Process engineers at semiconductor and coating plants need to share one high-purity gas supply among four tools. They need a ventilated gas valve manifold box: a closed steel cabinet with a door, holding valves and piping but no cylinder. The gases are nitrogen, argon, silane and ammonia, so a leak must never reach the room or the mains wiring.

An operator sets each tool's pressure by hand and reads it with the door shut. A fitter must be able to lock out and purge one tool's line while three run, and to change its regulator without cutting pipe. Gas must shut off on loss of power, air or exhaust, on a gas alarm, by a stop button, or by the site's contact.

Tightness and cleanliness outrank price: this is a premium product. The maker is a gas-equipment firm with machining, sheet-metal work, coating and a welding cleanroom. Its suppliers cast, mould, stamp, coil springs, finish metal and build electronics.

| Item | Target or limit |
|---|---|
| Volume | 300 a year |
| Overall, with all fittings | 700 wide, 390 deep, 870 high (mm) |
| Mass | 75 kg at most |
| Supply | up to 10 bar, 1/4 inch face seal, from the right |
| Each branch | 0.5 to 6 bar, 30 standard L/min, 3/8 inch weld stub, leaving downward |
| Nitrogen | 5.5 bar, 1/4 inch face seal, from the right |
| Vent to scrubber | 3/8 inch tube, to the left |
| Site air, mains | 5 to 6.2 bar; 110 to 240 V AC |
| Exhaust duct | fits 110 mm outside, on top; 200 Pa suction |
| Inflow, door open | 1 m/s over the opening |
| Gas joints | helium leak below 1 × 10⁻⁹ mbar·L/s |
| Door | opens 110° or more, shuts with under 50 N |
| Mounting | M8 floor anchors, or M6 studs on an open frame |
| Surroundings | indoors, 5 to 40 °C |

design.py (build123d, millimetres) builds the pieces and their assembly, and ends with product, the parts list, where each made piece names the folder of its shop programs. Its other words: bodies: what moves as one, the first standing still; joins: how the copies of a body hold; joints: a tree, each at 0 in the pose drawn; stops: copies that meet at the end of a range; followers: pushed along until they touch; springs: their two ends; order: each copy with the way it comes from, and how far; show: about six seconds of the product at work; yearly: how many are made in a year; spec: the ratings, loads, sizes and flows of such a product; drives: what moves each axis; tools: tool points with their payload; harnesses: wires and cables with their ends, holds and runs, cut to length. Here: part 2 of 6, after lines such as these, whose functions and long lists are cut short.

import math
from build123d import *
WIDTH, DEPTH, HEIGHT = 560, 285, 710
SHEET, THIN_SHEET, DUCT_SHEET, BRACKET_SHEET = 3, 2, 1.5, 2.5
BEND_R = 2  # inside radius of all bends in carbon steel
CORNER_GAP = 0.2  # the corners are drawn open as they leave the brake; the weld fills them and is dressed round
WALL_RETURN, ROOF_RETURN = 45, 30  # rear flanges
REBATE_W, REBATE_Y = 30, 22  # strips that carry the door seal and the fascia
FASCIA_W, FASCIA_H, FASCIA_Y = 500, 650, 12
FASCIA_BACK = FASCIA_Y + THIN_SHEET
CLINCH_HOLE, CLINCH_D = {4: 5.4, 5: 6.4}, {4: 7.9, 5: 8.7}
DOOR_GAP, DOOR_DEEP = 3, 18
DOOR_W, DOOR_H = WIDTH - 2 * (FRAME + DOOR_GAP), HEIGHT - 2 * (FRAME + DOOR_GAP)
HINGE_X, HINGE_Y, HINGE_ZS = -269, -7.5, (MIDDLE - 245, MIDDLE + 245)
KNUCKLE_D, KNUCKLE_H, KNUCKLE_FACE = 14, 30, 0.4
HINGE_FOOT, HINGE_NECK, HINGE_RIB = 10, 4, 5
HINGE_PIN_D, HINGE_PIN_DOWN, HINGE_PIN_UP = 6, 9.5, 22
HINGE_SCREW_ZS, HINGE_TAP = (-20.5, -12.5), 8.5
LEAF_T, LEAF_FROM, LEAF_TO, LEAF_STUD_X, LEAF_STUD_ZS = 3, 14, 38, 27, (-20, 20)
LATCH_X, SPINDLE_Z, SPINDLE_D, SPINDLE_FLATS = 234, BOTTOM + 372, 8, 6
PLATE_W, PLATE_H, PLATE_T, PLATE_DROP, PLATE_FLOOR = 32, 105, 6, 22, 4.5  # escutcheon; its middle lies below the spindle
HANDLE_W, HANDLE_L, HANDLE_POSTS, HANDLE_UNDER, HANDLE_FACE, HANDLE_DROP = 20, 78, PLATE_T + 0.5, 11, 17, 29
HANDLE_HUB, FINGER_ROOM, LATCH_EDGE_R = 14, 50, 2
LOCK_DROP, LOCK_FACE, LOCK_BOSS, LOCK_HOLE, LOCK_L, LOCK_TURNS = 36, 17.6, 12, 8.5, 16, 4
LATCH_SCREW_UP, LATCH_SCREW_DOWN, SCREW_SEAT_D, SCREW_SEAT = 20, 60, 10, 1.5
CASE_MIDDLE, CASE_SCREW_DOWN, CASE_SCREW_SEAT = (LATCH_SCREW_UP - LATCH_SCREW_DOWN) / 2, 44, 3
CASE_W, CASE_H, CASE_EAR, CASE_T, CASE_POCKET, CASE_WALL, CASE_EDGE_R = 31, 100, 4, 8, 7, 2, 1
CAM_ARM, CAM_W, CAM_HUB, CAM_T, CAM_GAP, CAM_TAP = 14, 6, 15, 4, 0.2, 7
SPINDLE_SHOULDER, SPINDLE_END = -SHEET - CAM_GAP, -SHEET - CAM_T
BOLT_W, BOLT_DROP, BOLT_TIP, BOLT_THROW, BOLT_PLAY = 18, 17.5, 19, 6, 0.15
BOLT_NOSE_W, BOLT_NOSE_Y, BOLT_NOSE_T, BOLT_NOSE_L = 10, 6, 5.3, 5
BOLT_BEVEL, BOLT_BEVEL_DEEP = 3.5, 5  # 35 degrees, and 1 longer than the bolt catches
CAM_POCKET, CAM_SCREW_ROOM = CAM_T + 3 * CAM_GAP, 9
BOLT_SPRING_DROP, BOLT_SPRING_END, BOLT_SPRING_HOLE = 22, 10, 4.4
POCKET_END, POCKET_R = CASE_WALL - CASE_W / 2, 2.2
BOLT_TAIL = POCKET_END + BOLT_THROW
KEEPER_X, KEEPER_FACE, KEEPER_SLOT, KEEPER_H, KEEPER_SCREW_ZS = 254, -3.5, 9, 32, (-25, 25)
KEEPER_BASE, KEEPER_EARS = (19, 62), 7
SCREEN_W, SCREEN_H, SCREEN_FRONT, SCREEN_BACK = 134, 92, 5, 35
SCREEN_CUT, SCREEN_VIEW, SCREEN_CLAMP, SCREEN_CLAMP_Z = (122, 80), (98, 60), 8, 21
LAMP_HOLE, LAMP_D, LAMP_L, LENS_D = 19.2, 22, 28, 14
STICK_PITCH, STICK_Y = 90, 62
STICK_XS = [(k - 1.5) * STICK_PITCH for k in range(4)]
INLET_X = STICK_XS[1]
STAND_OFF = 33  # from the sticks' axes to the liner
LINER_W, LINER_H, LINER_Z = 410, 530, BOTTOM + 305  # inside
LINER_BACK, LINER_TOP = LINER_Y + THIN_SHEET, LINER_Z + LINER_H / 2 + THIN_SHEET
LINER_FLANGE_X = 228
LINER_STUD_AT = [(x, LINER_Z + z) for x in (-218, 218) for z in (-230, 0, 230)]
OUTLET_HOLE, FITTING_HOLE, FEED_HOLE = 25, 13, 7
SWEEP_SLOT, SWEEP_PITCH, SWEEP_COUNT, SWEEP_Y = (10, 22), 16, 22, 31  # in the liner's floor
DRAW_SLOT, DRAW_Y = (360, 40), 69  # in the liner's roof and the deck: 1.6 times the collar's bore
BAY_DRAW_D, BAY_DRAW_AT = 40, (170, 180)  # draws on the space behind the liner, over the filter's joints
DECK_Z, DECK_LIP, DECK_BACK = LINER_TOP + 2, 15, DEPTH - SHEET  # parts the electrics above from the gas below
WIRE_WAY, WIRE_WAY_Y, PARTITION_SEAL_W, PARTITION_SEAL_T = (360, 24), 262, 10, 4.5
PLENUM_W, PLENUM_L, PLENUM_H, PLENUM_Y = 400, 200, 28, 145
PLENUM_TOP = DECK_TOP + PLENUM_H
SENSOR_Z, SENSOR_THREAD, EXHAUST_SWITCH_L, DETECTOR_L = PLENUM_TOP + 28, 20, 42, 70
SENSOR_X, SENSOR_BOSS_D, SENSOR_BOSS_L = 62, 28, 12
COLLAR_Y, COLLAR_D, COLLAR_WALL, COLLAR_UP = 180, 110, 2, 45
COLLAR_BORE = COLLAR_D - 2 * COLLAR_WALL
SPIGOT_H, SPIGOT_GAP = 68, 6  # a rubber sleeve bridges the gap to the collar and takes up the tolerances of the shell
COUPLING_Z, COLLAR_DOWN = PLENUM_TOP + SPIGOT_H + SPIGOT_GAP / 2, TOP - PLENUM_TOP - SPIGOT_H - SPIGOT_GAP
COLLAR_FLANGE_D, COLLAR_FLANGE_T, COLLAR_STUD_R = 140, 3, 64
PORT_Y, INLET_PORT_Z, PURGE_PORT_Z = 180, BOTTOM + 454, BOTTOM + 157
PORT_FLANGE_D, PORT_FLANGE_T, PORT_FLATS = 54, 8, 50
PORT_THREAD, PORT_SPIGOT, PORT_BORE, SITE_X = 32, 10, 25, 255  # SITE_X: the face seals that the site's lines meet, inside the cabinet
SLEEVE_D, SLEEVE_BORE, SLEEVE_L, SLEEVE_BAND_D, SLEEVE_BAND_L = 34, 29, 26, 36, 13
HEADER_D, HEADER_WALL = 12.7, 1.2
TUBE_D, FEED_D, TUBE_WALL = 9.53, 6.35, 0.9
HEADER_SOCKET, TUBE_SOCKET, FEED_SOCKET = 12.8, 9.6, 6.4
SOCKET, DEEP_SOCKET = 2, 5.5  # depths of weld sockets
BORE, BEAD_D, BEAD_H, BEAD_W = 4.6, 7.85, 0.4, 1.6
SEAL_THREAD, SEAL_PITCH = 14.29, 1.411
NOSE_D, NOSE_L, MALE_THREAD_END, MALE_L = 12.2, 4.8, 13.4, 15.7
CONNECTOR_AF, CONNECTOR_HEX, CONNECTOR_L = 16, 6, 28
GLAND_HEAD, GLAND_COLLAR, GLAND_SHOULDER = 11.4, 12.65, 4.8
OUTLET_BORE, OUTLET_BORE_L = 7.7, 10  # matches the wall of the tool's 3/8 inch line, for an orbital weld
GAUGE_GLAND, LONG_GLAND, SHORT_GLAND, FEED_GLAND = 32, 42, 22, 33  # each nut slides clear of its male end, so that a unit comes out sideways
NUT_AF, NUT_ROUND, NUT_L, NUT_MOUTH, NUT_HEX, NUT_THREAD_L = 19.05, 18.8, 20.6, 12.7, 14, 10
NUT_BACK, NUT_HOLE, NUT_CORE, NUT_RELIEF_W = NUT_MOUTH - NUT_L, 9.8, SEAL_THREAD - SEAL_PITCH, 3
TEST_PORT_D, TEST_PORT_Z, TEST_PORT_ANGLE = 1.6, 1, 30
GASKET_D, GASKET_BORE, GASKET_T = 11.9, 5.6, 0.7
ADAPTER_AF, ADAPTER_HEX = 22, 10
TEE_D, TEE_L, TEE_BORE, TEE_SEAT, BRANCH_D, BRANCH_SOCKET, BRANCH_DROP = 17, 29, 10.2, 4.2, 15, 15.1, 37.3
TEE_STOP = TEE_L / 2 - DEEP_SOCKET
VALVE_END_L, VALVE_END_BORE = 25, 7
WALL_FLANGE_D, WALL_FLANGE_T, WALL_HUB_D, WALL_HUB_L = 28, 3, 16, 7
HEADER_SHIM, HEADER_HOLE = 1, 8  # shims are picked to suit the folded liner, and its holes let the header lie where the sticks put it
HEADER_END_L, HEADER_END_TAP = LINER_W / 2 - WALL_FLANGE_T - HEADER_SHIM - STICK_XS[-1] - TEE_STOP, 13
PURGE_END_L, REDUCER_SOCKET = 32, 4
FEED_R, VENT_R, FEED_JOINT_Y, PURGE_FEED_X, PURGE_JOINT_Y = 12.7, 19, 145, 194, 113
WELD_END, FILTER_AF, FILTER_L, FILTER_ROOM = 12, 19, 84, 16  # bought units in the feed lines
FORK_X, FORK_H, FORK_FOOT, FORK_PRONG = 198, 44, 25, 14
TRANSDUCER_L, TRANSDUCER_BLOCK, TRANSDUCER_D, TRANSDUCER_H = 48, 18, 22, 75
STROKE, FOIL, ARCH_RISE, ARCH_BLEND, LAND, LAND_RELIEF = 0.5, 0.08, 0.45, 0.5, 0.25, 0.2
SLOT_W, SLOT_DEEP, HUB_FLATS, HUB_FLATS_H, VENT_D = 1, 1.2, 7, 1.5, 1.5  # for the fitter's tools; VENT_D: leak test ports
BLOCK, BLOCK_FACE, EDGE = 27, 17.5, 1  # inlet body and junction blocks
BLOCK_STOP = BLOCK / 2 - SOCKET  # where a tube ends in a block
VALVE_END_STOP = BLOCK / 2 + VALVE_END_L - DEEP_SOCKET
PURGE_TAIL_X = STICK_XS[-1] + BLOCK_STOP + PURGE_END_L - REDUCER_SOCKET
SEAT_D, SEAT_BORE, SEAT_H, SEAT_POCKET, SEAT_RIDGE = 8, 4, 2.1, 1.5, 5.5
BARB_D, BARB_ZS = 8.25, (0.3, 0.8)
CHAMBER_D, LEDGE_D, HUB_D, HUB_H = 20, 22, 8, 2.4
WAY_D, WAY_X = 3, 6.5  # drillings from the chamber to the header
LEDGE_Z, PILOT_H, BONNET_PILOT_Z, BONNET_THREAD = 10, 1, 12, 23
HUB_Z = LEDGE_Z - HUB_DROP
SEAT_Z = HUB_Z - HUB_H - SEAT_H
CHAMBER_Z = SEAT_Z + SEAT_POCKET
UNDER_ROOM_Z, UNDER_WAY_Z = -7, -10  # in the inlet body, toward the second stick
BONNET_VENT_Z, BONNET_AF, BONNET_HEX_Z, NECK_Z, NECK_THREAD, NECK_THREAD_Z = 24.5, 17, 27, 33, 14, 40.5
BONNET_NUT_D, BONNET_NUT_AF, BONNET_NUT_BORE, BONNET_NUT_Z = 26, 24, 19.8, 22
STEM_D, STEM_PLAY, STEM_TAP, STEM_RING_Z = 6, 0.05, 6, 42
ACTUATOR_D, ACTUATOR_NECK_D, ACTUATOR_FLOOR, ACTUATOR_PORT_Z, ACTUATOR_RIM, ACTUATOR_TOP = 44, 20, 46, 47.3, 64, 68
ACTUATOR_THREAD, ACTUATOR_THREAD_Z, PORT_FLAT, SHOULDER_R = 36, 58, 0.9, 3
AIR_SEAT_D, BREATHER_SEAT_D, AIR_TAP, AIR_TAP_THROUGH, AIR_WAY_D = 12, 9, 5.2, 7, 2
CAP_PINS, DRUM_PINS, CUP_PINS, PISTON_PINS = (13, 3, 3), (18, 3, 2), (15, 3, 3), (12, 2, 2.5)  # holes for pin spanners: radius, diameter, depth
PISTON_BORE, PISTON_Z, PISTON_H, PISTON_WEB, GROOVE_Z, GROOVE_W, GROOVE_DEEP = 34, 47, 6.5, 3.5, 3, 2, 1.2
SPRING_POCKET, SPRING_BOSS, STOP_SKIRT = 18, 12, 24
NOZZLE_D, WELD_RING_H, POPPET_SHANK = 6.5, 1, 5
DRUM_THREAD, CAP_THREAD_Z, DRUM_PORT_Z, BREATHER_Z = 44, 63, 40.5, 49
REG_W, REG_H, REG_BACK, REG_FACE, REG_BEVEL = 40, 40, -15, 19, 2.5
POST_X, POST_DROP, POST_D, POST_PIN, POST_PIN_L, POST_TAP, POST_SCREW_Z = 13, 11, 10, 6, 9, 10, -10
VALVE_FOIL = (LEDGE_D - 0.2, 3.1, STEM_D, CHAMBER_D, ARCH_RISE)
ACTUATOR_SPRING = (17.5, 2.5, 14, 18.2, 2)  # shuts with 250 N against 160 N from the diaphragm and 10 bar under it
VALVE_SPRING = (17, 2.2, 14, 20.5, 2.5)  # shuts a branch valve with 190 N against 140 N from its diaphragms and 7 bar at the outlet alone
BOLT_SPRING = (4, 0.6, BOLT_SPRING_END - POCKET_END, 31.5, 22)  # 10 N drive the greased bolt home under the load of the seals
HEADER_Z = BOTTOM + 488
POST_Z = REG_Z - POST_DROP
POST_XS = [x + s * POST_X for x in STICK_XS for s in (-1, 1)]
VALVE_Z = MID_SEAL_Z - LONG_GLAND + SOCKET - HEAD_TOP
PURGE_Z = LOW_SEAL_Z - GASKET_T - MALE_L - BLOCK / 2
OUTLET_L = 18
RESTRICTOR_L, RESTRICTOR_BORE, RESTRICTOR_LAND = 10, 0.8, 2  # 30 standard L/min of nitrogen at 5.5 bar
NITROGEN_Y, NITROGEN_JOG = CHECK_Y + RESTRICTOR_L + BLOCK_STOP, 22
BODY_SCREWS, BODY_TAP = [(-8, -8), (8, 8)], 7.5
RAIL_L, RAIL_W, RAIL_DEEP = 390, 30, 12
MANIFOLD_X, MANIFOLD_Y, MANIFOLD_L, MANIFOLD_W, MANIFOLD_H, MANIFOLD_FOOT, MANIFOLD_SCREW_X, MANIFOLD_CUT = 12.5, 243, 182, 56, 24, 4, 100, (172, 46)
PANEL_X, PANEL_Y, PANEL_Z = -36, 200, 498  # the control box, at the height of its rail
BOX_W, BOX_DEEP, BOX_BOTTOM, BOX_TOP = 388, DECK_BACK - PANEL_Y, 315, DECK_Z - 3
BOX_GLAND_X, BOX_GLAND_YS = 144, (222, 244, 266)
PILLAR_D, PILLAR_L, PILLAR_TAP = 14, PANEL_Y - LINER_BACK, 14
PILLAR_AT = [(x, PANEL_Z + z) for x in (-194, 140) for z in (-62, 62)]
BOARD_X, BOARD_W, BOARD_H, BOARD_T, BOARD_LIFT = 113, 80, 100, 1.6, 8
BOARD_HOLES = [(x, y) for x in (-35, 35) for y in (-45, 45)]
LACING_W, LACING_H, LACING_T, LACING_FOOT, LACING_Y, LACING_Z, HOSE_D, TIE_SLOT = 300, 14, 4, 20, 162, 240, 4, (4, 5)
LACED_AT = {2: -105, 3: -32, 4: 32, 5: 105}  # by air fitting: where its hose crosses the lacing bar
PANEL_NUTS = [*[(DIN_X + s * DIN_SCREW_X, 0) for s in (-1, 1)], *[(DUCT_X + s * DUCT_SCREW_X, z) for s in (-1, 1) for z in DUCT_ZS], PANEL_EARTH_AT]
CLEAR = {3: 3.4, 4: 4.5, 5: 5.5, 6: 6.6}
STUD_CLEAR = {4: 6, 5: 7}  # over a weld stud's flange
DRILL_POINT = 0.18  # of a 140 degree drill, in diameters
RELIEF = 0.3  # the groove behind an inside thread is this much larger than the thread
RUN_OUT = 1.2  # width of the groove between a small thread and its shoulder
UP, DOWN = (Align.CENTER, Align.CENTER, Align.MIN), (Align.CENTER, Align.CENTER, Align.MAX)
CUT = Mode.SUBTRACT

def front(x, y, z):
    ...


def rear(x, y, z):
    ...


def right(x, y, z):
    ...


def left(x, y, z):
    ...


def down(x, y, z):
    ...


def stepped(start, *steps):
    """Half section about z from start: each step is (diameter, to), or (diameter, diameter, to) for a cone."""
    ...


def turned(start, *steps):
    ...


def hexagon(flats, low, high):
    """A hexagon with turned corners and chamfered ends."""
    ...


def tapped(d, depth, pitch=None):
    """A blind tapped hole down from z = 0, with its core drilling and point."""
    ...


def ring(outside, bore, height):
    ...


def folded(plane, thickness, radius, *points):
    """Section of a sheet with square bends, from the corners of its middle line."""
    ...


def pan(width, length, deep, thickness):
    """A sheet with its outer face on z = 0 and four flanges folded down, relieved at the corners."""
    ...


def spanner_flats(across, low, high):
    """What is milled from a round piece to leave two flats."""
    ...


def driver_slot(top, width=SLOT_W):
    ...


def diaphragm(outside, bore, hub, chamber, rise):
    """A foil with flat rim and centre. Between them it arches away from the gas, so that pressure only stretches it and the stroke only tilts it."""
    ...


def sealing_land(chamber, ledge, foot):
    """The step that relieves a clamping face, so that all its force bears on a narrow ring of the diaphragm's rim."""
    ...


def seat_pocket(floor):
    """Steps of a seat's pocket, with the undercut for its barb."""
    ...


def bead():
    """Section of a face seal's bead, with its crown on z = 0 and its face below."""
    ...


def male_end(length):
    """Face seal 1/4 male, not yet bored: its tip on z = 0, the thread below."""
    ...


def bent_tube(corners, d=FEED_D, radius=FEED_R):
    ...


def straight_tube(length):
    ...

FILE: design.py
def frame_hinge_casting(stock=0):
    """Lower half of a lift-off hinge."""
    with BuildPart() as casting:
        with BuildSketch(Plane.XY.offset(-KNUCKLE_H)) as section:
            Circle(KNUCKLE_D / 2)
            Rectangle(HINGE_FOOT, stock - HINGE_Y, align=(Align.CENTER, Align.MIN))
            fillet(section.vertices().group_by(Axis.Y)[-2], 1.5)
        extrude(amount=KNUCKLE_H - KNUCKLE_FACE)
    return casting.part


def make_frame_hinge():
    with BuildPart() as half:
        add(frame_hinge_casting())
        with Locations((0, 0, -HINGE_PIN_DOWN)):
            Cylinder(HINGE_PIN_D / 2, KNUCKLE_H, align=UP, mode=CUT)
        with Locations(*[rear(0, -HINGE_Y, z) for z in HINGE_SCREW_ZS]):
            add(tapped(4, HINGE_TAP), mode=CUT)
    return half.part


def door_hinge_casting(stock=0):
    """Its neck passes between frame and door, fills the door's notch, and runs out into the leaf as a rib."""
    face, skin, edge = -HINGE_Y, SHEET - HINGE_Y, -DOOR_W / 2 - HINGE_X
    gap, notch = edge - DOOR_GAP + 0.5, edge + SHEET + BEND_R - 0.5
    with BuildPart() as casting:
        with BuildSketch(Plane.XY.offset(KNUCKLE_FACE)) as section:
            Circle(KNUCKLE_D / 2)
            Polygon((0, 0), (KNUCKLE_D / 2, 0), (gap + HINGE_NECK, face), (notch, face), (notch, skin), (LEAF_FROM + 7, skin), (LEAF_FROM + 7, skin + LEAF_T),
                    (LEAF_FROM + 2, skin + HINGE_RIB), (gap, skin + HINGE_RIB), (gap, gap), (0, gap), align=None)
            for corner, radius in (((gap, skin + HINGE_RIB), 3), ((gap, gap), 1), ((gap + HINGE_NECK, face), 1.5), ((notch, skin), 0.5)):
                fillet(section.vertices().sort_by_distance(corner)[0], radius)
        extrude(amount=KNUCKLE_H - KNUCKLE_FACE)
        with Locations(((LEAF_FROM + LEAF_TO) / 2, skin + LEAF_T)):
            Box(LEAF_TO - LEAF_FROM, LEAF_T + stock, 2 * KNUCKLE_H, align=(Align.CENTER, Align.MAX, Align.CENTER))
    return casting.part


def make_door_hinge():
    with BuildPart() as half:
        add(door_hinge_casting())
        with Locations(*[front(LEAF_STUD_X, 0, z) for z in LEAF_STUD_ZS]):
            Hole(STUD_CLEAR[4] / 2)
        with Locations((0, 0, HINGE_PIN_UP)):
            Cylinder(HINGE_PIN_D / 2, KNUCKLE_H, align=DOWN, mode=CUT)
    return half.part


def make_hinge_pin():
    """Pressed in below; the door's weight stands on its end."""
    tight, running = HINGE_PIN_D + 0.03, HINGE_PIN_D - 0.08
    with BuildPart() as pin:
        revolve(stepped(-HINGE_PIN_DOWN, (tight - 0.6, tight, 1 - HINGE_PIN_DOWN), (tight, -KNUCKLE_FACE - 0.5), (tight, running, -KNUCKLE_FACE), (running, HINGE_PIN_UP - 1), (running, running - 1.2, HINGE_PIN_UP)), Axis.Z)
    return pin.part


def make_escutcheon():
    with BuildPart() as plate:
        with BuildSketch():
            with Locations((0, -PLATE_DROP)):
                RectangleRounded(PLATE_W, PLATE_H, 7)
        extrude(amount=PLATE_T)
        fillet(plate.edges().group_by(Axis.Z)[-1], LATCH_EDGE_R)
        with BuildSketch(Plane.XY.offset(PLATE_FLOOR)):
            with Locations((0, -HANDLE_DROP)):
                RectangleRounded(HANDLE_W + 3, HANDLE_L + 3, 9.5)
        extrude(amount=PLATE_T, mode=CUT)
        with Locations((0, 0)):
            Hole(SPINDLE_D / 2)
        with Locations((0, -LOCK_DROP)):
            Hole(LOCK_HOLE / 2)  # takes the tip of the lock screw
        with Locations((0, -CASE_SCREW_DOWN), (0, -LATCH_SCREW_DOWN)):
            Hole(2)  # M4
        with Locations((0, LATCH_SCREW_UP, PLATE_T)):
            CounterBoreHole(CLEAR[4] / 2, SCREW_SEAT_D / 2, SCREW_SEAT)
    return plate.part


def spindle_section(play, z):
    with BuildSketch(Plane.XY.offset(z)) as section:
        Circle((SPINDLE_D + play) / 2)
        Rectangle(SPINDLE_FLATS + play, 2 * SPINDLE_D, mode=Mode.INTERSECT)
    return section.sketch


def make_handle():
    with BuildPart() as handle:
        with BuildSketch(Plane.XY.offset(HANDLE_POSTS)):
            with Locations((0, -HANDLE_DROP)):
                RectangleRounded(HANDLE_W, HANDLE_L, 8)
        extrude(amount=HANDLE_FACE - HANDLE_POSTS)
        fillet(handle.edges().group_by(Axis.Z)[-1], LATCH_EDGE_R)
        with Locations((0, -(HANDLE_HUB + 1 + FINGER_ROOM) / 2, HANDLE_UNDER)):
            Box(HANDLE_W, FINGER_ROOM, HANDLE_UNDER, align=DOWN, mode=CUT)
        revolve(stepped(HANDLE_POSTS, (HANDLE_HUB, PLATE_FLOOR), (SPINDLE_D - 0.06, SPINDLE_SHOULDER)), Axis.Z)  # spindle
        extrude(spindle_section(-0.06, SPINDLE_SHOULDER), SPINDLE_END - SPINDLE_SHOULDER)
        with Locations(down(0, 0, SPINDLE_END)):
            add(tapped(3, CAM_TAP), mode=CUT)
        with Locations((0, -LOCK_DROP, HANDLE_POSTS)):
            Cylinder(LOCK_BOSS / 2, LOCK_FACE - HANDLE_POSTS, align=UP)
            Hole(4)  # M8
    return handle.part


def make_latch_cam():
    with BuildPart() as cam:
        with BuildSketch() as outline:
            Circle(CAM_HUB / 2)
            with Locations((0, -CAM_ARM / 2)):
                SlotCenterToCenter(CAM_ARM, CAM_W, rotation=90)
            fillet(outline.vertices().sort_by_distance((0, -CAM_HUB / 2))[:2], 1.6)
            add(spindle_section(0, 0), mode=CUT)
        extrude(amount=-CAM_T)
    return cam.part


def make_latch_bolt():
    """Runs in PTFE grease, as do its bevel, the cam and the spindle."""
    catch = SHEET - BOLT_NOSE_Y
    heel, root = catch - BOLT_NOSE_T, BOLT_TIP - BOLT_NOSE_L
    with BuildPart() as bolt:
        with Locations((BOLT_TAIL, -BOLT_DROP, -CASE_POCKET / 2)):
            Box(CASE_W / 2 - BOLT_TAIL, BOLT_W - 0.1, CASE_POCKET - 2 * BOLT_PLAY, align=(Align.MIN, Align.CENTER, Align.CENTER))
        chamfer(bolt.edges().filter_by(Axis.Z).group_by(Axis.X)[0], POCKET_R)
        with BuildSketch(Plane.XZ.offset(BOLT_DROP)):
            Polygon((root, heel), (BOLT_TIP - BOLT_BEVEL, heel), (BOLT_TIP, heel + BOLT_BEVEL_DEEP), (BOLT_TIP, catch), (root, catch), align=None)
        extrude(amount=BOLT_NOSE_W / 2, both=True)
        with BuildSketch():  # the notch is long enough for the door to slam with the handle at rest
            with Locations((BOLT_THROW / 2 + 0.5, -CAM_ARM / 2)):
                RectangleRounded(CAM_W + BOLT_THROW + 1, CAM_ARM + CAM_W + 2, 3.5)
        extrude(amount=-CASE_POCKET, mode=CUT)
        with Locations(left(BOLT_TAIL, -BOLT_SPRING_DROP, -CASE_POCKET / 2)):
            Hole(BOLT_SPRING_HOLE / 2, BOLT_SPRING_END - BOLT_TAIL)
    return bolt.part


def make_latch_case():
    with BuildPart() as case:
        with BuildSketch():
            with Locations((0, CASE_MIDDLE)):
                RectangleRounded(CASE_W, CASE_H, 5)
        extrude(amount=-CASE_EAR)
        with BuildSketch():
            with Locations((0, CASE_MIDDLE)):
                RectangleRounded(CASE_W, CASE_H - 38, 5)  # as wide as the ears, to guide the bolt
        extrude(amount=-CASE_T)
        fillet(case.edges().group_by(Axis.Z)[0], CASE_EDGE_R)
        with BuildSketch():  # room for the bolt and the cam's screw
            with Locations((POCKET_END + CASE_W / 2 + 1, -BOLT_DROP)):
                RectangleRounded(CASE_W + 2, BOLT_W, POCKET_R)
            Circle(CAM_SCREW_ROOM / 2)
        extrude(amount=-CASE_POCKET, mode=CUT)
        with BuildSketch():  # the cam's room is shallower, so that the wall behind it guides the bolt's tail
            Circle(CAM_HUB / 2 + 0.5)
            with Locations((-CAM_W / 2, -CAM_ARM / 2)):
                RectangleRounded(2 * CAM_W, CAM_ARM, POCKET_R)  # its right side stops the cam
        extrude(amount=-CAM_POCKET, mode=CUT)
        with BuildSketch():  # way for the heel of the bolt's nose
            with Locations((BOLT_TIP, -BOLT_DROP)):
                RectangleRounded(2 * (BOLT_NOSE_L + BOLT_THROW + 1), BOLT_NOSE_W + 1.5, POCKET_R)
        extrude(amount=-CASE_T, mode=CUT)
        with Locations((0, LATCH_SCREW_UP)):
            Hole(2)  # M4
        with Locations((0, -LATCH_SCREW_DOWN)):
            Hole(CLEAR[4] / 2)
        with Locations(down(0, -CASE_SCREW_DOWN, -CASE_T)):
            CounterBoreHole(CLEAR[4] / 2, SCREW_SEAT_D / 2, CASE_SCREW_SEAT)
    return case.part


def make_keeper():
    """Its tongue comes through the rebate from behind; the bolt's nose fills the depth of its window."""
    half, root = BRACKET_SHEET / 2, KEEPER_FACE + 3 * BRACKET_SHEET
    with BuildPart() as keeper:
        with BuildSketch():
            with Locations((KEEPER_BASE[0] / 2 - KEEPER_EARS, 0)):
                RectangleRounded(*KEEPER_BASE, 2)
            with Locations((root, 0)):  # bend reliefs
                RectangleRounded(KEEPER_BASE[0], KEEPER_H + 2 * BRACKET_SHEET, half, align=(Align.MAX, Align.CENTER), mode=CUT)
            with Locations(*[(0, v) for v in KEEPER_SCREW_ZS]):
                Circle(CLEAR[3] / 2, mode=CUT)
        extrude(amount=-BRACKET_SHEET)
        extrude(folded(Plane.XZ, BRACKET_SHEET, BRACKET_SHEET, (KEEPER_FACE + half, REBATE_Y - 0.5), (KEEPER_FACE + half, -half), (root, -half)), KEEPER_H / 2, both=True)
        with BuildSketch(Plane.YZ):
            with Locations((0, REBATE_Y + SHEET - BOLT_NOSE_Y)):
                RectangleRounded(BOLT_NOSE_W + 6, BOLT_NOSE_T + 1, 1, align=(Align.CENTER, Align.MAX))
        extrude(amount=KEEPER_SLOT, both=True, mode=CUT)
    return keeper.part


def make_screen_frame():  # brings the screen out flush with the door
    with BuildPart() as frame:
        with BuildSketch():
            RectangleRounded(SCREEN_W, SCREEN_H, 3)
            RectangleRounded(*SCREEN_CUT, 3, mode=CUT)
        extrude(amount=FASCIA_Y)
    return frame.part


def make_lamp_spacer():
    return ring(LAMP_D, LAMP_HOLE, FASCIA_Y)


# ================================================================ gas chamber and exhaust
def make_liner():
    """Its back's outer face lies on z = 0 and it opens toward +z."""
    half, bend, deep = THIN_SHEET / 2, THIN_SHEET + BEND_R, LINER_BACK - FASCIA_BACK
    side, end = LINER_W / 2 + half, LINER_H / 2 + half
    with BuildPart() as liner:
        extrude(folded(Plane.XZ, THIN_SHEET, BEND_R, (-LINER_FLANGE_X, deep - half), (-side, deep - half), (-side, half), (side, half), (side, deep - half), (LINER_FLANGE_X, deep - half)), LINER_H / 2 - BEND_R, both=True)
        extrude(folded(Plane.YZ, THIN_SHEET, BEND_R, (-end, deep), (-end, half), (end, half), (end, deep)), LINER_W / 2 - BEND_R, both=True)
        with Locations((0, -end, bend), (0, end, bend)):
            Box(LINER_W - 2 * CORNER_GAP, THIN_SHEET, deep - bend, align=UP)
        with Locations((-side, 0, bend), (side, 0, bend)):
            Box(THIN_SHEET, LINER_H - 2 * CORNER_GAP, deep - 2 * bend, align=UP)
        with BuildSketch():
            with Locations(*[(x, PURGE_Z - LINER_Z) for x in STICK_XS]):
                Circle(ACTUATOR_NECK_D / 2 + 1)  # the purge valves' necks pass free
            with Locations(*[(x, POST_Z - LINER_Z) for x in POST_XS]):
                Circle(CLEAR[6] / 2)  # M5, with play for the welded sticks
            with Locations(*[(x, VALVE_Z + DRUM_PORT_Z - LINER_Z) for x in STICK_XS], (INLET_X, HEADER_Z + ACTUATOR_PORT_Z - LINER_Z)):
                Circle(FITTING_HOLE / 2)
            with Locations((INLET_X, HEADER_Z - LINER_Z), (PURGE_FEED_X, PURGE_Z - LINER_Z)):
                Circle(FEED_HOLE / 2)
        extrude(amount=THIN_SHEET, mode=CUT)
        with BuildSketch(Plane.XZ.offset(end)):
            with Locations(*[(x, LINER_BACK - STICK_Y) for x in STICK_XS]):
                Circle(OUTLET_HOLE / 2)
            with Locations((0, LINER_BACK - SWEEP_Y)):
                with GridLocations(SWEEP_PITCH, 0, SWEEP_COUNT, 1):
                    SlotOverall(SWEEP_SLOT[1], SWEEP_SLOT[0], rotation=90)
        extrude(amount=half, both=True, mode=CUT)
        with BuildSketch(Plane.XZ.offset(-end)):
            with Locations((0, LINER_BACK - DRAW_Y)):
                RectangleRounded(*DRAW_SLOT, 5)
        extrude(amount=half, both=True, mode=CUT)
        with Locations(right(0, HEADER_Z - LINER_Z, LINER_BACK - STICK_Y)):
            Hole(HEADER_HOLE / 2)
        with Locations(*[(x, z - LINER_Z, deep) for x, z in LINER_STUD_AT]):
            Hole(STUD_CLEAR[5] / 2, THIN_SHEET)
    return liner.part


def make_stick_rail():
    half = THIN_SHEET / 2
    side = RAIL_W / 2 - half
    with BuildPart() as rail:
        extrude(folded(Plane.YZ, THIN_SHEET, BEND_R, (-side, RAIL_DEEP), (-side, half), (side, half), (side, RAIL_DEEP)), RAIL_L / 2, both=True)
        with Locations(*[(x, 0) for x in POST_XS]):
            Hole(CLEAR[6] / 2)
    return rail.part


def make_regulator_post():
    """Stays on the rail when its regulator is drawn out through the door; the set screw bears in its waist."""
    shoulder = STAND_OFF + REG_BACK
    pin, waist, end = POST_PIN - 0.1, STAND_OFF + POST_SCREW_Z, shoulder + POST_PIN_L
    with BuildPart() as post:
        revolve(stepped(0, (POST_D, shoulder), (pin, waist - 2.1), (POST_PIN - 1, waist + 2.1), (pin, end - 0.8), (pin, pin - 1.6, end)), Axis.Z)
        with Locations(down(0, 0, 0)):
            add(tapped(5, POST_TAP), mode=CUT)
    return post.part


def make_plenum():
    with BuildPart() as plenum:
        add(pan(PLENUM_W, PLENUM_L, PLENUM_H, DUCT_SHEET))
        with Locations((0, COLLAR_Y - PLENUM_Y)):
            Hole(COLLAR_BORE / 2, DUCT_SHEET)
    return plenum.part


def make_deck():
    """Welded to walls and fascia. Below it the whole cabinet is under suction; above it and in the control box the electrics stand in room air."""
    half, side, bend = DUCT_SHEET / 2, WIDTH / 2 - SHEET, BEND_R + DUCT_SHEET
    with BuildPart() as deck:
        with BuildSketch():
            for width, start in ((2 * side, REBATE_Y + SHEET), (2 * (side - REBATE_W), FASCIA_BACK)):
                with Locations((0, start)):
                    Rectangle(width, DECK_BACK - bend - start, align=(Align.CENTER, Align.MIN))
        extrude(amount=DUCT_SHEET)
        extrude(folded(Plane.YZ, DUCT_SHEET, BEND_R, (PANEL_Y, half), (DECK_BACK - half, half), (DECK_BACK - half, DECK_LIP)), side - BEND_R, both=True)
        with BuildSketch():
            with Locations((0, DRAW_Y)):
                RectangleRounded(*DRAW_SLOT, 5)
            with Locations(BAY_DRAW_AT):
                Circle(BAY_DRAW_D / 2)
            with Locations((PANEL_X, WIRE_WAY_Y)):
                RectangleRounded(*WIRE_WAY, 5)
        extrude(amount=DUCT_SHEET, mode=CUT)
    return deck.part


def make_plenum_spigot():
    with BuildPart() as spigot:
        add(ring(COLLAR_D, COLLAR_BORE, SPIGOT_H))
        with Locations(right(0, 0, SENSOR_Z - PLENUM_TOP)):
            Hole(SENSOR_BOSS_D / 2)
    return spigot.part


def make_sensor_boss():
    """Its sensor screws in from outside, where the air from all parts of the gas space has met."""
    return ring(SENSOR_BOSS_D - 0.2, SENSOR_THREAD, SENSOR_BOSS_L)


def make_exhaust_collar():
    return ring(COLLAR_D, COLLAR_BORE, COLLAR_UP + COLLAR_DOWN)


def make_collar_flange():
    return ring(COLLAR_FLANGE_D, COLLAR_D + 0.2, COLLAR_FLANGE_T)


def make_control_box():
    """Its outer face lies on z = 0. Its top edge seals against the deck and its rim against the rear cover; the two corners are welded."""
    half, bend = THIN_SHEET / 2, THIN_SHEET + BEND_R
    side, low, high = BOX_W / 2 - half, BOX_BOTTOM - PANEL_Z, BOX_TOP - PANEL_Z
    with BuildPart() as box:
        extrude(folded(Plane.XZ.offset(-high), THIN_SHEET, BEND_R, (-side, -BOX_DEEP), (-side, -half), (side, -half), (side, -BOX_DEEP)), high - low - bend)
        extrude(folded(Plane.YZ, THIN_SHEET, BEND_R, (low + half, -BOX_DEEP), (low + half, -half), (high, -half)), BOX_W / 2 - bend, both=True)
        with Locations((0, low + half, -bend)):
            Box(BOX_W - 2 * (THIN_SHEET + CORNER_GAP), THIN_SHEET, BOX_DEEP - bend, align=DOWN)
        with Locations((-side, high, -bend), (side, high, -bend)):
            Box(THIN_SHEET, high - low - THIN_SHEET - CORNER_GAP, BOX_DEEP - bend, align=(Align.CENTER, Align.MAX, Align.MAX))
        with BuildSketch():
            with Locations((-PANEL_X, 0)):
                with Locations(*[(x, z - PANEL_Z) for x, z in PILLAR_AT]):
                    Circle(CLEAR[5] / 2)
                with Locations(*PANEL_NUTS):
                    Circle(CLINCH_HOLE[4] / 2)
                with Locations(*[(BOARD_X + u, v) for u, v in BOARD_HOLES]):
                    Circle(2.1)  # clinch standoffs
        extrude(amount=-THIN_SHEET, mode=CUT)
        with BuildSketch(Plane.XZ.offset(-low)):
            with Locations((MANIFOLD_X - PANEL_X, PANEL_Y - MANIFOLD_Y)):
                RectangleRounded(*MANIFOLD_CUT, 3)
                with GridLocations(2 * MANIFOLD_SCREW_X, 0, 2, 1):
                    Circle(CLEAR[4] / 2)
            with Locations(*[(BOX_GLAND_X - PANEL_X, PANEL_Y - y) for y in BOX_GLAND_YS]):
                Circle(6.1)  # M12 glands
        extrude(amount=-THIN_SHEET, mode=CUT)
    return box.part


def partition_seal(reach):
    """Foam strips in a U, which three edges of the control box press into; its ends lie on y = 0."""
    with BuildPart() as seal:
        with BuildSketch():
            for edge, mode in ((PARTITION_SEAL_W - THIN_SHEET, Mode.ADD), (-PARTITION_SEAL_W - THIN_SHEET, CUT)):
                Rectangle(BOX_W + edge, reach + edge / 2, align=(Align.CENTER, Align.MAX), mode=mode)
        extrude(amount=PARTITION_SEAL_T)
    return seal.part


def make_deck_seal():
    return partition_seal(DEPTH - PARTITION_SEAL_T - PANEL_Y)


def make_cover_seal():
    """A fourth strip lies on the deck's lip."""
    with BuildPart() as seal:
        with Locations((PANEL_X, 0)):
            add(partition_seal(DECK_Z + DECK_LIP - BOX_BOTTOM))
        Box(WIDTH - 2 * WALL_RETURN, PARTITION_SEAL_W, PARTITION_SEAL_T, align=(Align.CENTER, Align.MAX, Align.MIN))
    return seal.part


def make_pillar():
    with BuildPart() as pillar:
        Cylinder(PILLAR_D / 2, PILLAR_L, align=UP)
        with Locations((0, 0, PILLAR_L)):
            add(tapped(5, PILLAR_TAP), mode=CUT)
    return pillar.part


def make_lacing_bar():
    """Each hose to a purge valve is tied to a bridge between two slots."""
    half = LACING_T / 2
    side, back = LACING_W / 2 - half, LACING_Y - LINER_BACK - half
    with BuildPart() as bar:
        extrude(folded(Plane.XZ, LACING_T, LACING_T, (-side - LACING_FOOT, half), (-side, half), (-side, back), (side, back), (side, half), (side + LACING_FOOT, half)), LACING_H / 2, both=True)
        with BuildSketch(Plane.XY.offset(back)):
            with Locations(*[(x, 0) for x in LACED_AT.values()]):
                with GridLocations(2 * HOSE_D, 0, 2, 1):
                    SlotOverall(TIE_SLOT[1], TIE_SLOT[0], rotation=90)
        extrude(amount=half, both=True, mode=CUT)
    return bar.part


def make_interface_board():
    with BuildPart() as board:
        with BuildSketch():
            RectangleRounded(BOARD_W, BOARD_H, 2)
            with Locations(*BOARD_HOLES):
                Circle(1.6, mode=CUT)
        extrude(amount=BOARD_T)
    return board.part


# ================================================================ side ports and feed lines
def make_port_sleeve():
    """The site's line passes through it with its nut. Room air, or that of a containment tube, is drawn in along the line and sweeps the joint inside."""
    band, end = PORT_FLANGE_T + SLEEVE_BAND_L, PORT_FLANGE_T + SLEEVE_L
    with BuildPart() as sleeve:
        revolve(stepped(-PORT_SPIGOT, (PORT_THREAD - 2, PORT_THREAD, 1 - PORT_SPIGOT), (PORT_THREAD, -2.5), (PORT_THREAD - 2.2, 0), (PORT_FLANGE_D, PORT_FLANGE_T - 1), (PORT_FLANGE_D, PORT_FLANGE_D - 2, PORT_FLANGE_T),
                        (SLEEVE_BAND_D + 2, PORT_FLANGE_T + 2), (SLEEVE_BAND_D, band), (SLEEVE_BAND_D, SLEEVE_D, band + 1), (SLEEVE_D, end - 1), (SLEEVE_D, SLEEVE_D - 2, end)), Axis.Z)
        revolve(stepped(-PORT_SPIGOT, (PORT_BORE, PORT_FLANGE_T - 2), (PORT_BORE, SLEEVE_BORE, PORT_FLANGE_T), (SLEEVE_BORE, end)), Axis.Z, mode=CUT)
        with Locations(Rot(0, 0, 90)):
            add(spanner_flats(PORT_FLATS, 0, PORT_FLANGE_T), mode=CUT)
    return sleeve.part


def make_purge_connector():
    """Face seal 1/4 male with a 1/4 inch butt weld end."""
    with BuildPart() as connector:
        add(male_end(MALE_L))
        add(hexagon(CONNECTOR_AF, -MALE_L - CONNECTOR_HEX, -MALE_L))
        revolve(stepped(-MALE_L, (FEED_D, -CONNECTOR_L)), Axis.Z)
        Hole(BORE / 2)
    return connector.part

def make_filter_fork():
    """Carries the inlet line by the filter's flats, and lets the filter out to the rear."""
    half, axis = SHEET / 2, PORT_Y - LINER_BACK
    with BuildPart() as fork:
        extrude(folded(Plane.XZ, SHEET, BEND_R, (-FORK_FOOT, half), (0, half), (0, axis + FORK_PRONG)), FORK_H / 2, both=True)
        fillet(fork.edges().filter_by(Axis.X).group_by(Axis.Z)[-1], 5)
        with BuildSketch(Plane.YZ):
            with Locations((0, axis + FORK_PRONG)):
                RectangleRounded(FILTER_AF + 0.3, 4 * FORK_PRONG, 4)
        extrude(amount=half, both=True, mode=CUT)
    return fork.part


FILTER_X, INLET_DROP, NITROGEN_X = SITE_X - FILTER_L, HEADER_Z - INLET_PORT_Z, PURGE_FEED_X + BLOCK_STOP
TRANSDUCER_X = FILTER_X - GASKET_T - FEED_GLAND - TRANSDUCER_L / 2
INLET_WAY = [(0, 0, 0), *[(x, PORT_Y - FEED_JOINT_Y, z) for x, z in ((0, 0), (INLET_DROP, -INLET_DROP), (TRANSDUCER_X - TRANSDUCER_L / 2 - INLET_X, -INLET_DROP))]]
PURGE_WAY = [(0, 0, 0), (NITROGEN_JOG, 0, 0), *[(x, PORT_Y - NITROGEN_Y, PURGE_PORT_Z - PURGE_Z) for x in (0, SITE_X - CONNECTOR_L - NITROGEN_X)]]
PURGE_TAIL_WAY = [(0, 0, 0), *[(PURGE_FEED_X - PURGE_TAIL_X, y, 0) for y in (0, PURGE_JOINT_Y - STICK_Y)]]


def make_inlet_line():
    return bent_tube(INLET_WAY)


def make_purge_line():
    return bent_tube(PURGE_WAY)


def make_inlet_tail():
    return straight_tube(FEED_JOINT_Y - STICK_Y - BLOCK_STOP)


def make_purge_tail():
    return bent_tube(PURGE_TAIL_WAY)


# ================================================================ face seals
def gland(length):
    """Face seal 1/4 gland with a 3/8 inch weld end: its bead on z = 0, the tube below."""
    with BuildPart() as form:
        revolve(stepped(-BEAD_H, (GLAND_HEAD, 2 - GLAND_SHOULDER), (GLAND_COLLAR, -GLAND_SHOULDER), (TUBE_D, -length)), Axis.Z)
        revolve(bead(), Axis.Z)
        Hole(BORE / 2)
    return form.part


def make_gauge_gland():
    return gland(GAUGE_GLAND)


def make_long_gland():
    return gland(LONG_GLAND)


def make_short_gland():
    return gland(SHORT_GLAND)


def make_outlet_gland():
    with BuildPart() as form:
        add(gland(SHORT_GLAND))
        floor = OUTLET_BORE_L - SHORT_GLAND
        revolve(stepped(-SHORT_GLAND, (OUTLET_BORE, floor), (OUTLET_BORE, BORE, floor + DRILL_POINT * (OUTLET_BORE - BORE))), Axis.Z, mode=CUT)
    return form.part


def make_feed_gland():
    """With a 1/4 inch butt weld end."""
    with BuildPart() as form:
        add(gland(FEED_GLAND - WELD_END))
        with Locations((0, 0, -FEED_GLAND)):
            add(ring(FEED_D, BORE, WELD_END))
    return form.part


def female_nut(flats, hex_from, hex_to):
    """Face seal 1/4 female, with z = 0 at its gland's bead."""
    thread_end = NUT_MOUTH - NUT_THREAD_L
    with BuildPart() as nut:
        revolve(stepped(NUT_BACK, (15, NUT_ROUND, NUT_BACK + 1.75), (NUT_ROUND, NUT_MOUTH)), Axis.Z)
        add(hexagon(flats, hex_from, hex_to))
        revolve(stepped(NUT_BACK, (NUT_HOLE, -GLAND_SHOULDER), (NUT_CORE, thread_end - NUT_RELIEF_W), (SEAL_THREAD + RELIEF, thread_end), (SEAL_THREAD, NUT_MOUTH)), Axis.Z, mode=CUT)
        with Locations(Rot(0, 0, TEST_PORT_ANGLE) * right(0, 0, TEST_PORT_Z)):
            Hole(TEST_PORT_D / 2)  # leak test ports
    return nut.part


def make_seal_nut():
    return female_nut(NUT_AF, NUT_BACK, NUT_BACK + NUT_HEX)


def make_union_nut():
    return female_nut(ADAPTER_AF, NUT_MOUTH - ADAPTER_HEX, NUT_MOUTH)


# ================================================================ headers
def make_header_tee():
    with BuildPart() as tee:
        with Locations(right(0, 0, 0)):
            Cylinder(TEE_D / 2, TEE_L)
        chamfer(tee.edges().filter_by(GeomType.CIRCLE), 0.5)
        with Locations(right(0, 0, 0)):
            add(turned(-TEE_L / 2, (HEADER_SOCKET, -TEE_STOP), (TEE_BORE, TEE_STOP), (HEADER_SOCKET, TEE_L / 2)), mode=CUT)
        with Locations((0, 0, -TEE_SEAT)):
            Cylinder(BRANCH_SOCKET / 2, TEE_D, align=DOWN, mode=CUT)
    return tee.part


def branch(length):
    with BuildPart() as form:
        add(male_end(MALE_L))
        revolve(stepped(-MALE_L, (BRANCH_D, -length)), Axis.Z)
        Hole(BORE / 2)
    return form.part


def make_tee_branch():
    return branch(BRANCH_DROP - TEE_SEAT)


def make_valve_branch():
    return branch(BRANCH_DROP - BLOCK_STOP)


def make_valve_end():
    with BuildPart() as end:
        revolve(stepped(-SOCKET, (HEADER_D, 0), (TEE_D - 1, 6), (HEADER_D, VALVE_END_L - 10), (TEE_D, VALVE_END_L - 0.5), (TEE_D, TEE_D - 1, VALVE_END_L)), Axis.Z)
        revolve(stepped(-SOCKET, (VALVE_END_BORE, VALVE_END_L - DEEP_SOCKET), (HEADER_SOCKET, VALVE_END_L)), Axis.Z, mode=CUT)
    return end.part


def make_short_header_tube():
    return ring(HEADER_D, HEADER_D - 2 * HEADER_WALL, STICK_PITCH - TEE_STOP - VALVE_END_STOP)


def make_long_header_tube():
    return ring(HEADER_D, HEADER_D - 2 * HEADER_WALL, STICK_PITCH - 2 * TEE_STOP)


def make_header_end():
    """Solid, so that the header has no dead leg; it stays the header on the liner's wall."""
    with BuildPart() as end:
        revolve(stepped(0, (HEADER_D, DEEP_SOCKET + 3), (TEE_D - 1, DEEP_SOCKET + 11), (HEADER_D, HEADER_END_L)), Axis.Z)
        with Locations((0, 0, HEADER_END_L)):
            add(tapped(6, HEADER_END_TAP), mode=CUT)
    return end.part


def make_wall_flange():
    with BuildPart() as flange:
        revolve(stepped(0, (WALL_FLANGE_D, WALL_FLANGE_T - 0.5), (WALL_FLANGE_D, WALL_FLANGE_D - 1, WALL_FLANGE_T), (WALL_HUB_D, WALL_HUB_L - 0.5), (WALL_HUB_D, WALL_HUB_D - 1, WALL_HUB_L)), Axis.Z)
        revolve(stepped(0, (CLEAR[6], WALL_FLANGE_T), (HEADER_SOCKET, WALL_HUB_L)), Axis.Z, mode=CUT)
    return flange.part


def make_purge_tube():
    return ring(TUBE_D, TUBE_D - 2 * TUBE_WALL, STICK_PITCH - BLOCK + 2 * SOCKET)


def make_purge_plug():
    with BuildPart() as plug:
        Cylinder(TUBE_D / 2, PURGE_END_L, align=UP)
        chamfer(plug.edges().group_by(Axis.Z)[-1], 0.5)
    return plug.part


def make_purge_reducer():
    with BuildPart() as reducer:
        add(make_purge_plug())
        revolve(stepped(0, (BORE, PURGE_END_L - REDUCER_SOCKET), (FEED_SOCKET, PURGE_END_L)), Axis.Z, mode=CUT)
    return reducer.part


# ================================================================ inlet and purge valves
def valve_block(socket, sides=(-1, 1)):
    """The header runs along x through the diaphragm chamber; the seat opens to the middle of the block."""
    with BuildPart() as block:
        with Locations((0, 0, BLOCK_FACE)):
            Box(BLOCK, BLOCK, BLOCK_FACE + BLOCK / 2, align=DOWN)
        chamfer(block.edges().filter_by(Axis.Z), EDGE)
        chamfer(block.edges().filter_by(Plane.XY), EDGE)
        revolve(stepped(0, (SEAT_BORE, SEAT_Z), *seat_pocket(SEAT_Z), (CHAMBER_D, LEDGE_Z), (LEDGE_D, LEDGE_Z + PILOT_H),
                        (BONNET_THREAD + RELIEF, BONNET_PILOT_Z), (BONNET_THREAD, BLOCK_FACE)), Axis.Z, mode=CUT)
        with Locations(*[(s * WAY_X, 0, 0) for s in sides]):
            Cylinder(WAY_D / 2, CHAMBER_Z, align=UP, mode=CUT)
        with Locations(*[Rot(0, 90 * s, 0) for s in sides]):
            add(turned(WAY_X - 2, (BORE, BLOCK_STOP), (socket, BLOCK / 2)), mode=CUT)
    return block.part


def seat_port():
    """From a weld socket to the middle of a block, under the seat."""
    return turned(-BORE / 2, (BORE, BLOCK_STOP), (FEED_SOCKET, BLOCK / 2))


def make_inlet_body():
    with BuildPart() as body:
        add(valve_block(HEADER_SOCKET))
        with Locations(rear(0, 0, 0)):  # the supply comes in from behind
            add(seat_port(), mode=CUT)
        revolve(stepped(-BLOCK / 2, (BRANCH_SOCKET, -BLOCK_STOP), (2 * WAY_X, UNDER_ROOM_Z)), Axis.Z, mode=CUT)
        with Locations((-WAY_X, 0, 0), (WAY_X, 0, 0)):
            Cylinder(WAY_D / 2, -UNDER_WAY_Z, align=DOWN, mode=CUT)  # on to the second stick
    return body.part


def make_junction_block():
    """Body of a purge valve. The stick runs straight through along y, from face seal to face seal."""
    with BuildPart() as block:
        add(valve_block(TUBE_SOCKET))
        with Locations(front(0, -BLOCK / 2 - MALE_L, 0)):
            add(male_end(MALE_L))
        with Locations(rear(0, BLOCK / 2 + OUTLET_L, 0)):
            add(male_end(OUTLET_L))
            Hole(BORE / 2)
    return block.part


def make_valve_seat():
    """Its barb springs into the pocket's undercut, so that the gas can't lift it once the plastic has crept."""
    tight = SEAT_D + 0.06
    with BuildPart() as seat:
        revolve(stepped(0, (tight - 0.4, BARB_D, sum(BARB_ZS) / 2), (BARB_D, tight, BARB_ZS[1]), (tight, SEAT_POCKET), (tight, SEAT_RIDGE + 0.4, SEAT_H)), Axis.Z)
        revolve(stepped(0, (SEAT_BORE, SEAT_H - 0.4), (SEAT_BORE, SEAT_RIDGE - 0.4, SEAT_H)), Axis.Z, mode=CUT)
    return seat.part


def make_valve_poppet():
    """Ties the diaphragm to the stem."""
    with BuildPart() as poppet:
        revolve(stepped(-HUB_H, (HUB_D, 0), (2.3, RUN_OUT), (3, POPPET_SHANK - 0.4), (3, 2.2, POPPET_SHANK)), Axis.Z)
        add(spanner_flats(HUB_FLATS, -HUB_H, HUB_FLATS_H - HUB_H), mode=CUT)
    return poppet.part


def make_valve_diaphragm():
    return diaphragm(*VALVE_FOIL)


def make_valve_stem():
    foot, end = HUB_Z + FOIL, PISTON_Z + PISTON_H
    with BuildPart() as stem:
        revolve(stepped(foot, (STEM_D - STEM_PLAY, PISTON_Z), (3.9, PISTON_Z + RUN_OUT), (5, end - 0.5), (5, 4, end)), Axis.Z)
        with Locations(down(0, 0, foot)):
            add(tapped(3, STEM_TAP), mode=CUT)
        add(driver_slot(end), mode=CUT)  # holds the stem still while the piston is screwed on
    return stem.part


def make_valve_bonnet():
    """Is turned until the actuator's air port points its way, and held still by its hexagon while the nut clamps it on the diaphragm."""
    foot = LEDGE_Z + FOIL
    with BuildPart() as bonnet:
        revolve(stepped(foot, sealing_land(CHAMBER_D, LEDGE_D, foot), (LEDGE_D - 0.1, BONNET_PILOT_Z), (BONNET_NUT_BORE - 0.1, BONNET_NUT_Z),
                        (NECK_THREAD - 1.4, NECK_Z + 1.5), (NECK_THREAD, NECK_THREAD_Z - 0.7), (NECK_THREAD, NECK_THREAD - 1.4, NECK_THREAD_Z), (NECK_THREAD - 1.4, STEM_RING_Z - 0.1)), Axis.Z)
        add(hexagon(BONNET_AF, BONNET_HEX_Z, NECK_Z))
        revolve(stepped(foot, (CHAMBER_D, foot + 2 * STROKE), (STEM_D, STEM_RING_Z)), Axis.Z, mode=CUT)
        with Locations(rear(0, 0, BONNET_VENT_Z)):
            Cylinder(VENT_D / 2, NECK_THREAD, align=UP, mode=CUT)  # a broken diaphragm leaks into the exhaust air, where the detector finds it
    return bonnet.part


def clamp_nut(thread, foot, face, head, top, bore):
    """Screws into a body whose face lies at that height, and bears on a bonnet's flange. Silver keeps its thread from galling."""
    core = thread - 1.4
    with BuildPart() as nut:
        revolve(stepped(foot, (core, thread, foot + 0.7), (thread, face - 0.5), (core, face + 0.5), (head, top - 0.7), (head, head - 1.4, top)), Axis.Z)
        Hole(bore / 2, 2 * top)
    return nut.part


def make_bonnet_nut():
    with BuildPart() as nut:
        add(clamp_nut(BONNET_THREAD, BONNET_PILOT_Z, BLOCK_FACE, BONNET_NUT_D, BONNET_NUT_Z, BONNET_NUT_BORE))
        with BuildSketch():
            RegularPolygon(BONNET_NUT_AF / 2, 6, major_radius=False)
        extrude(amount=BONNET_NUT_Z, mode=Mode.INTERSECT)
    return nut.part


def air_port(seat=AIR_SEAT_D, depth=AIR_TAP):
    """M5 port with its spot face, down from z = 0."""
    with BuildPart() as port:
        Cylinder(seat / 2, 2 * PORT_FLAT, align=UP)
        add(tapped(5, depth))
    return port.part


def rod_groove(rod, z):
    """Steps of the open groove for a stem's O-ring, with its lead-in."""
    groove = rod + 2 * GROOVE_DEEP
    return (groove + 0.6, groove, z + 0.5), (groove, z + GROOVE_W)


def make_actuator_cylinder():
    """Seats on the bonnet's hexagon, so that turned faces alone set the stroke."""
    with BuildPart() as cylinder:
        revolve(stepped(NECK_Z, (ACTUATOR_NECK_D, STEM_RING_Z - 1), (ACTUATOR_D, ACTUATOR_RIM)), Axis.Z)
        fillet(cylinder.edges().filter_by(GeomType.CIRCLE).group_by(Axis.Z)[1], SHOULDER_R)
        revolve(stepped(NECK_Z, (NECK_THREAD, NECK_THREAD_Z), (NECK_THREAD + RELIEF, STEM_RING_Z), *rod_groove(STEM_D, STEM_RING_Z), (STEM_D + 0.1, ACTUATOR_FLOOR),
                        (PISTON_BORE, ACTUATOR_THREAD_Z - 3.5), (PISTON_BORE, ACTUATOR_THREAD - 1, ACTUATOR_THREAD_Z - 2), (ACTUATOR_THREAD + RELIEF, ACTUATOR_THREAD_Z - 0.5), (ACTUATOR_THREAD, ACTUATOR_RIM)), Axis.Z, mode=CUT)
        with Locations(rear(0, ACTUATOR_D / 2 - PORT_FLAT, ACTUATOR_PORT_Z)):
            add(air_port(depth=AIR_TAP_THROUGH), mode=CUT)
    return cylinder.part


def pin_holes(top, radius, d, deep):
    with BuildPart() as holes:
        with Locations((-radius, 0, top), (radius, 0, top)):
            Cylinder(d / 2, deep, align=DOWN)
    return holes.part


def make_actuator_cap():
    """Its skirt ends the stroke."""
    stop = PISTON_Z + PISTON_H + STROKE
    with BuildPart() as cap:
        revolve(stepped(stop, (STOP_SKIRT, ACTUATOR_THREAD_Z), (ACTUATOR_THREAD - 1.4, ACTUATOR_THREAD, ACTUATOR_THREAD_Z + 0.7), (ACTUATOR_THREAD, ACTUATOR_RIM - 1.5), (ACTUATOR_THREAD - 1.4, ACTUATOR_RIM), (ACTUATOR_D, ACTUATOR_TOP)), Axis.Z)
        fillet(cap.edges().group_by(Axis.Z)[-1], 2)
        revolve(stepped(stop, (SPRING_POCKET, PISTON_Z + PISTON_WEB + ACTUATOR_SPRING[2]), (AIR_WAY_D, ACTUATOR_TOP)), Axis.Z, mode=CUT)  # spring pocket and vent
        add(pin_holes(ACTUATOR_TOP, *CAP_PINS), mode=CUT)
    return cap.part


def piston(thread):
    outside = PISTON_BORE - 0.1
    with BuildPart() as form:
        revolve(stepped(0, (STOP_SKIRT, 1.5), (outside, GROOVE_Z), (PISTON_BORE - 2 * GROOVE_DEEP, GROOVE_Z + GROOVE_W), (outside, PISTON_H)), Axis.Z)
        with Locations((0, 0, PISTON_WEB)):
            add(ring(SPRING_POCKET, SPRING_BOSS, PISTON_H), mode=CUT)
        Hole(thread / 2)
        add(pin_holes(PISTON_H, *PISTON_PINS), mode=CUT)
    return form.part


def make_piston():
    return piston(5)


def coil(spring):
    outside, wire, fitted = spring[:3]
    return ring(outside, outside - 2 * wire, fitted)


def make_actuator_spring():
    return coil(ACTUATOR_SPRING)


def make_valve_spring():
    return coil(VALVE_SPRING)


def make_bolt_spring():
    return coil(BOLT_SPRING)


# ================================================================ purge and vent station
def station_body(*sides):
    with BuildPart() as body:
        add(valve_block(FEED_SOCKET, sides))
        with Locations(rear(0, 0, 0)):
            add(seat_port(), mode=CUT)
        with Locations(*[down(u, v, -BLOCK / 2) for u, v in BODY_SCREWS]):
            add(tapped(5, BODY_TAP), mode=CUT)
    return body.part


def make_tee_valve_body():
    """The line along x is always open, so that the branch has no dead leg."""
    return station_body(-1, 1)


def make_angle_valve_body():
    return station_body(-1)


def make_restrictor():
    with BuildPart() as restrictor:
        Cylinder(FEED_D / 2, RESTRICTOR_L, align=UP)
        revolve(stepped(0, (RESTRICTOR_BORE, RESTRICTOR_LAND), (BORE, RESTRICTOR_L)), Axis.Z, mode=CUT)
    return restrictor.part
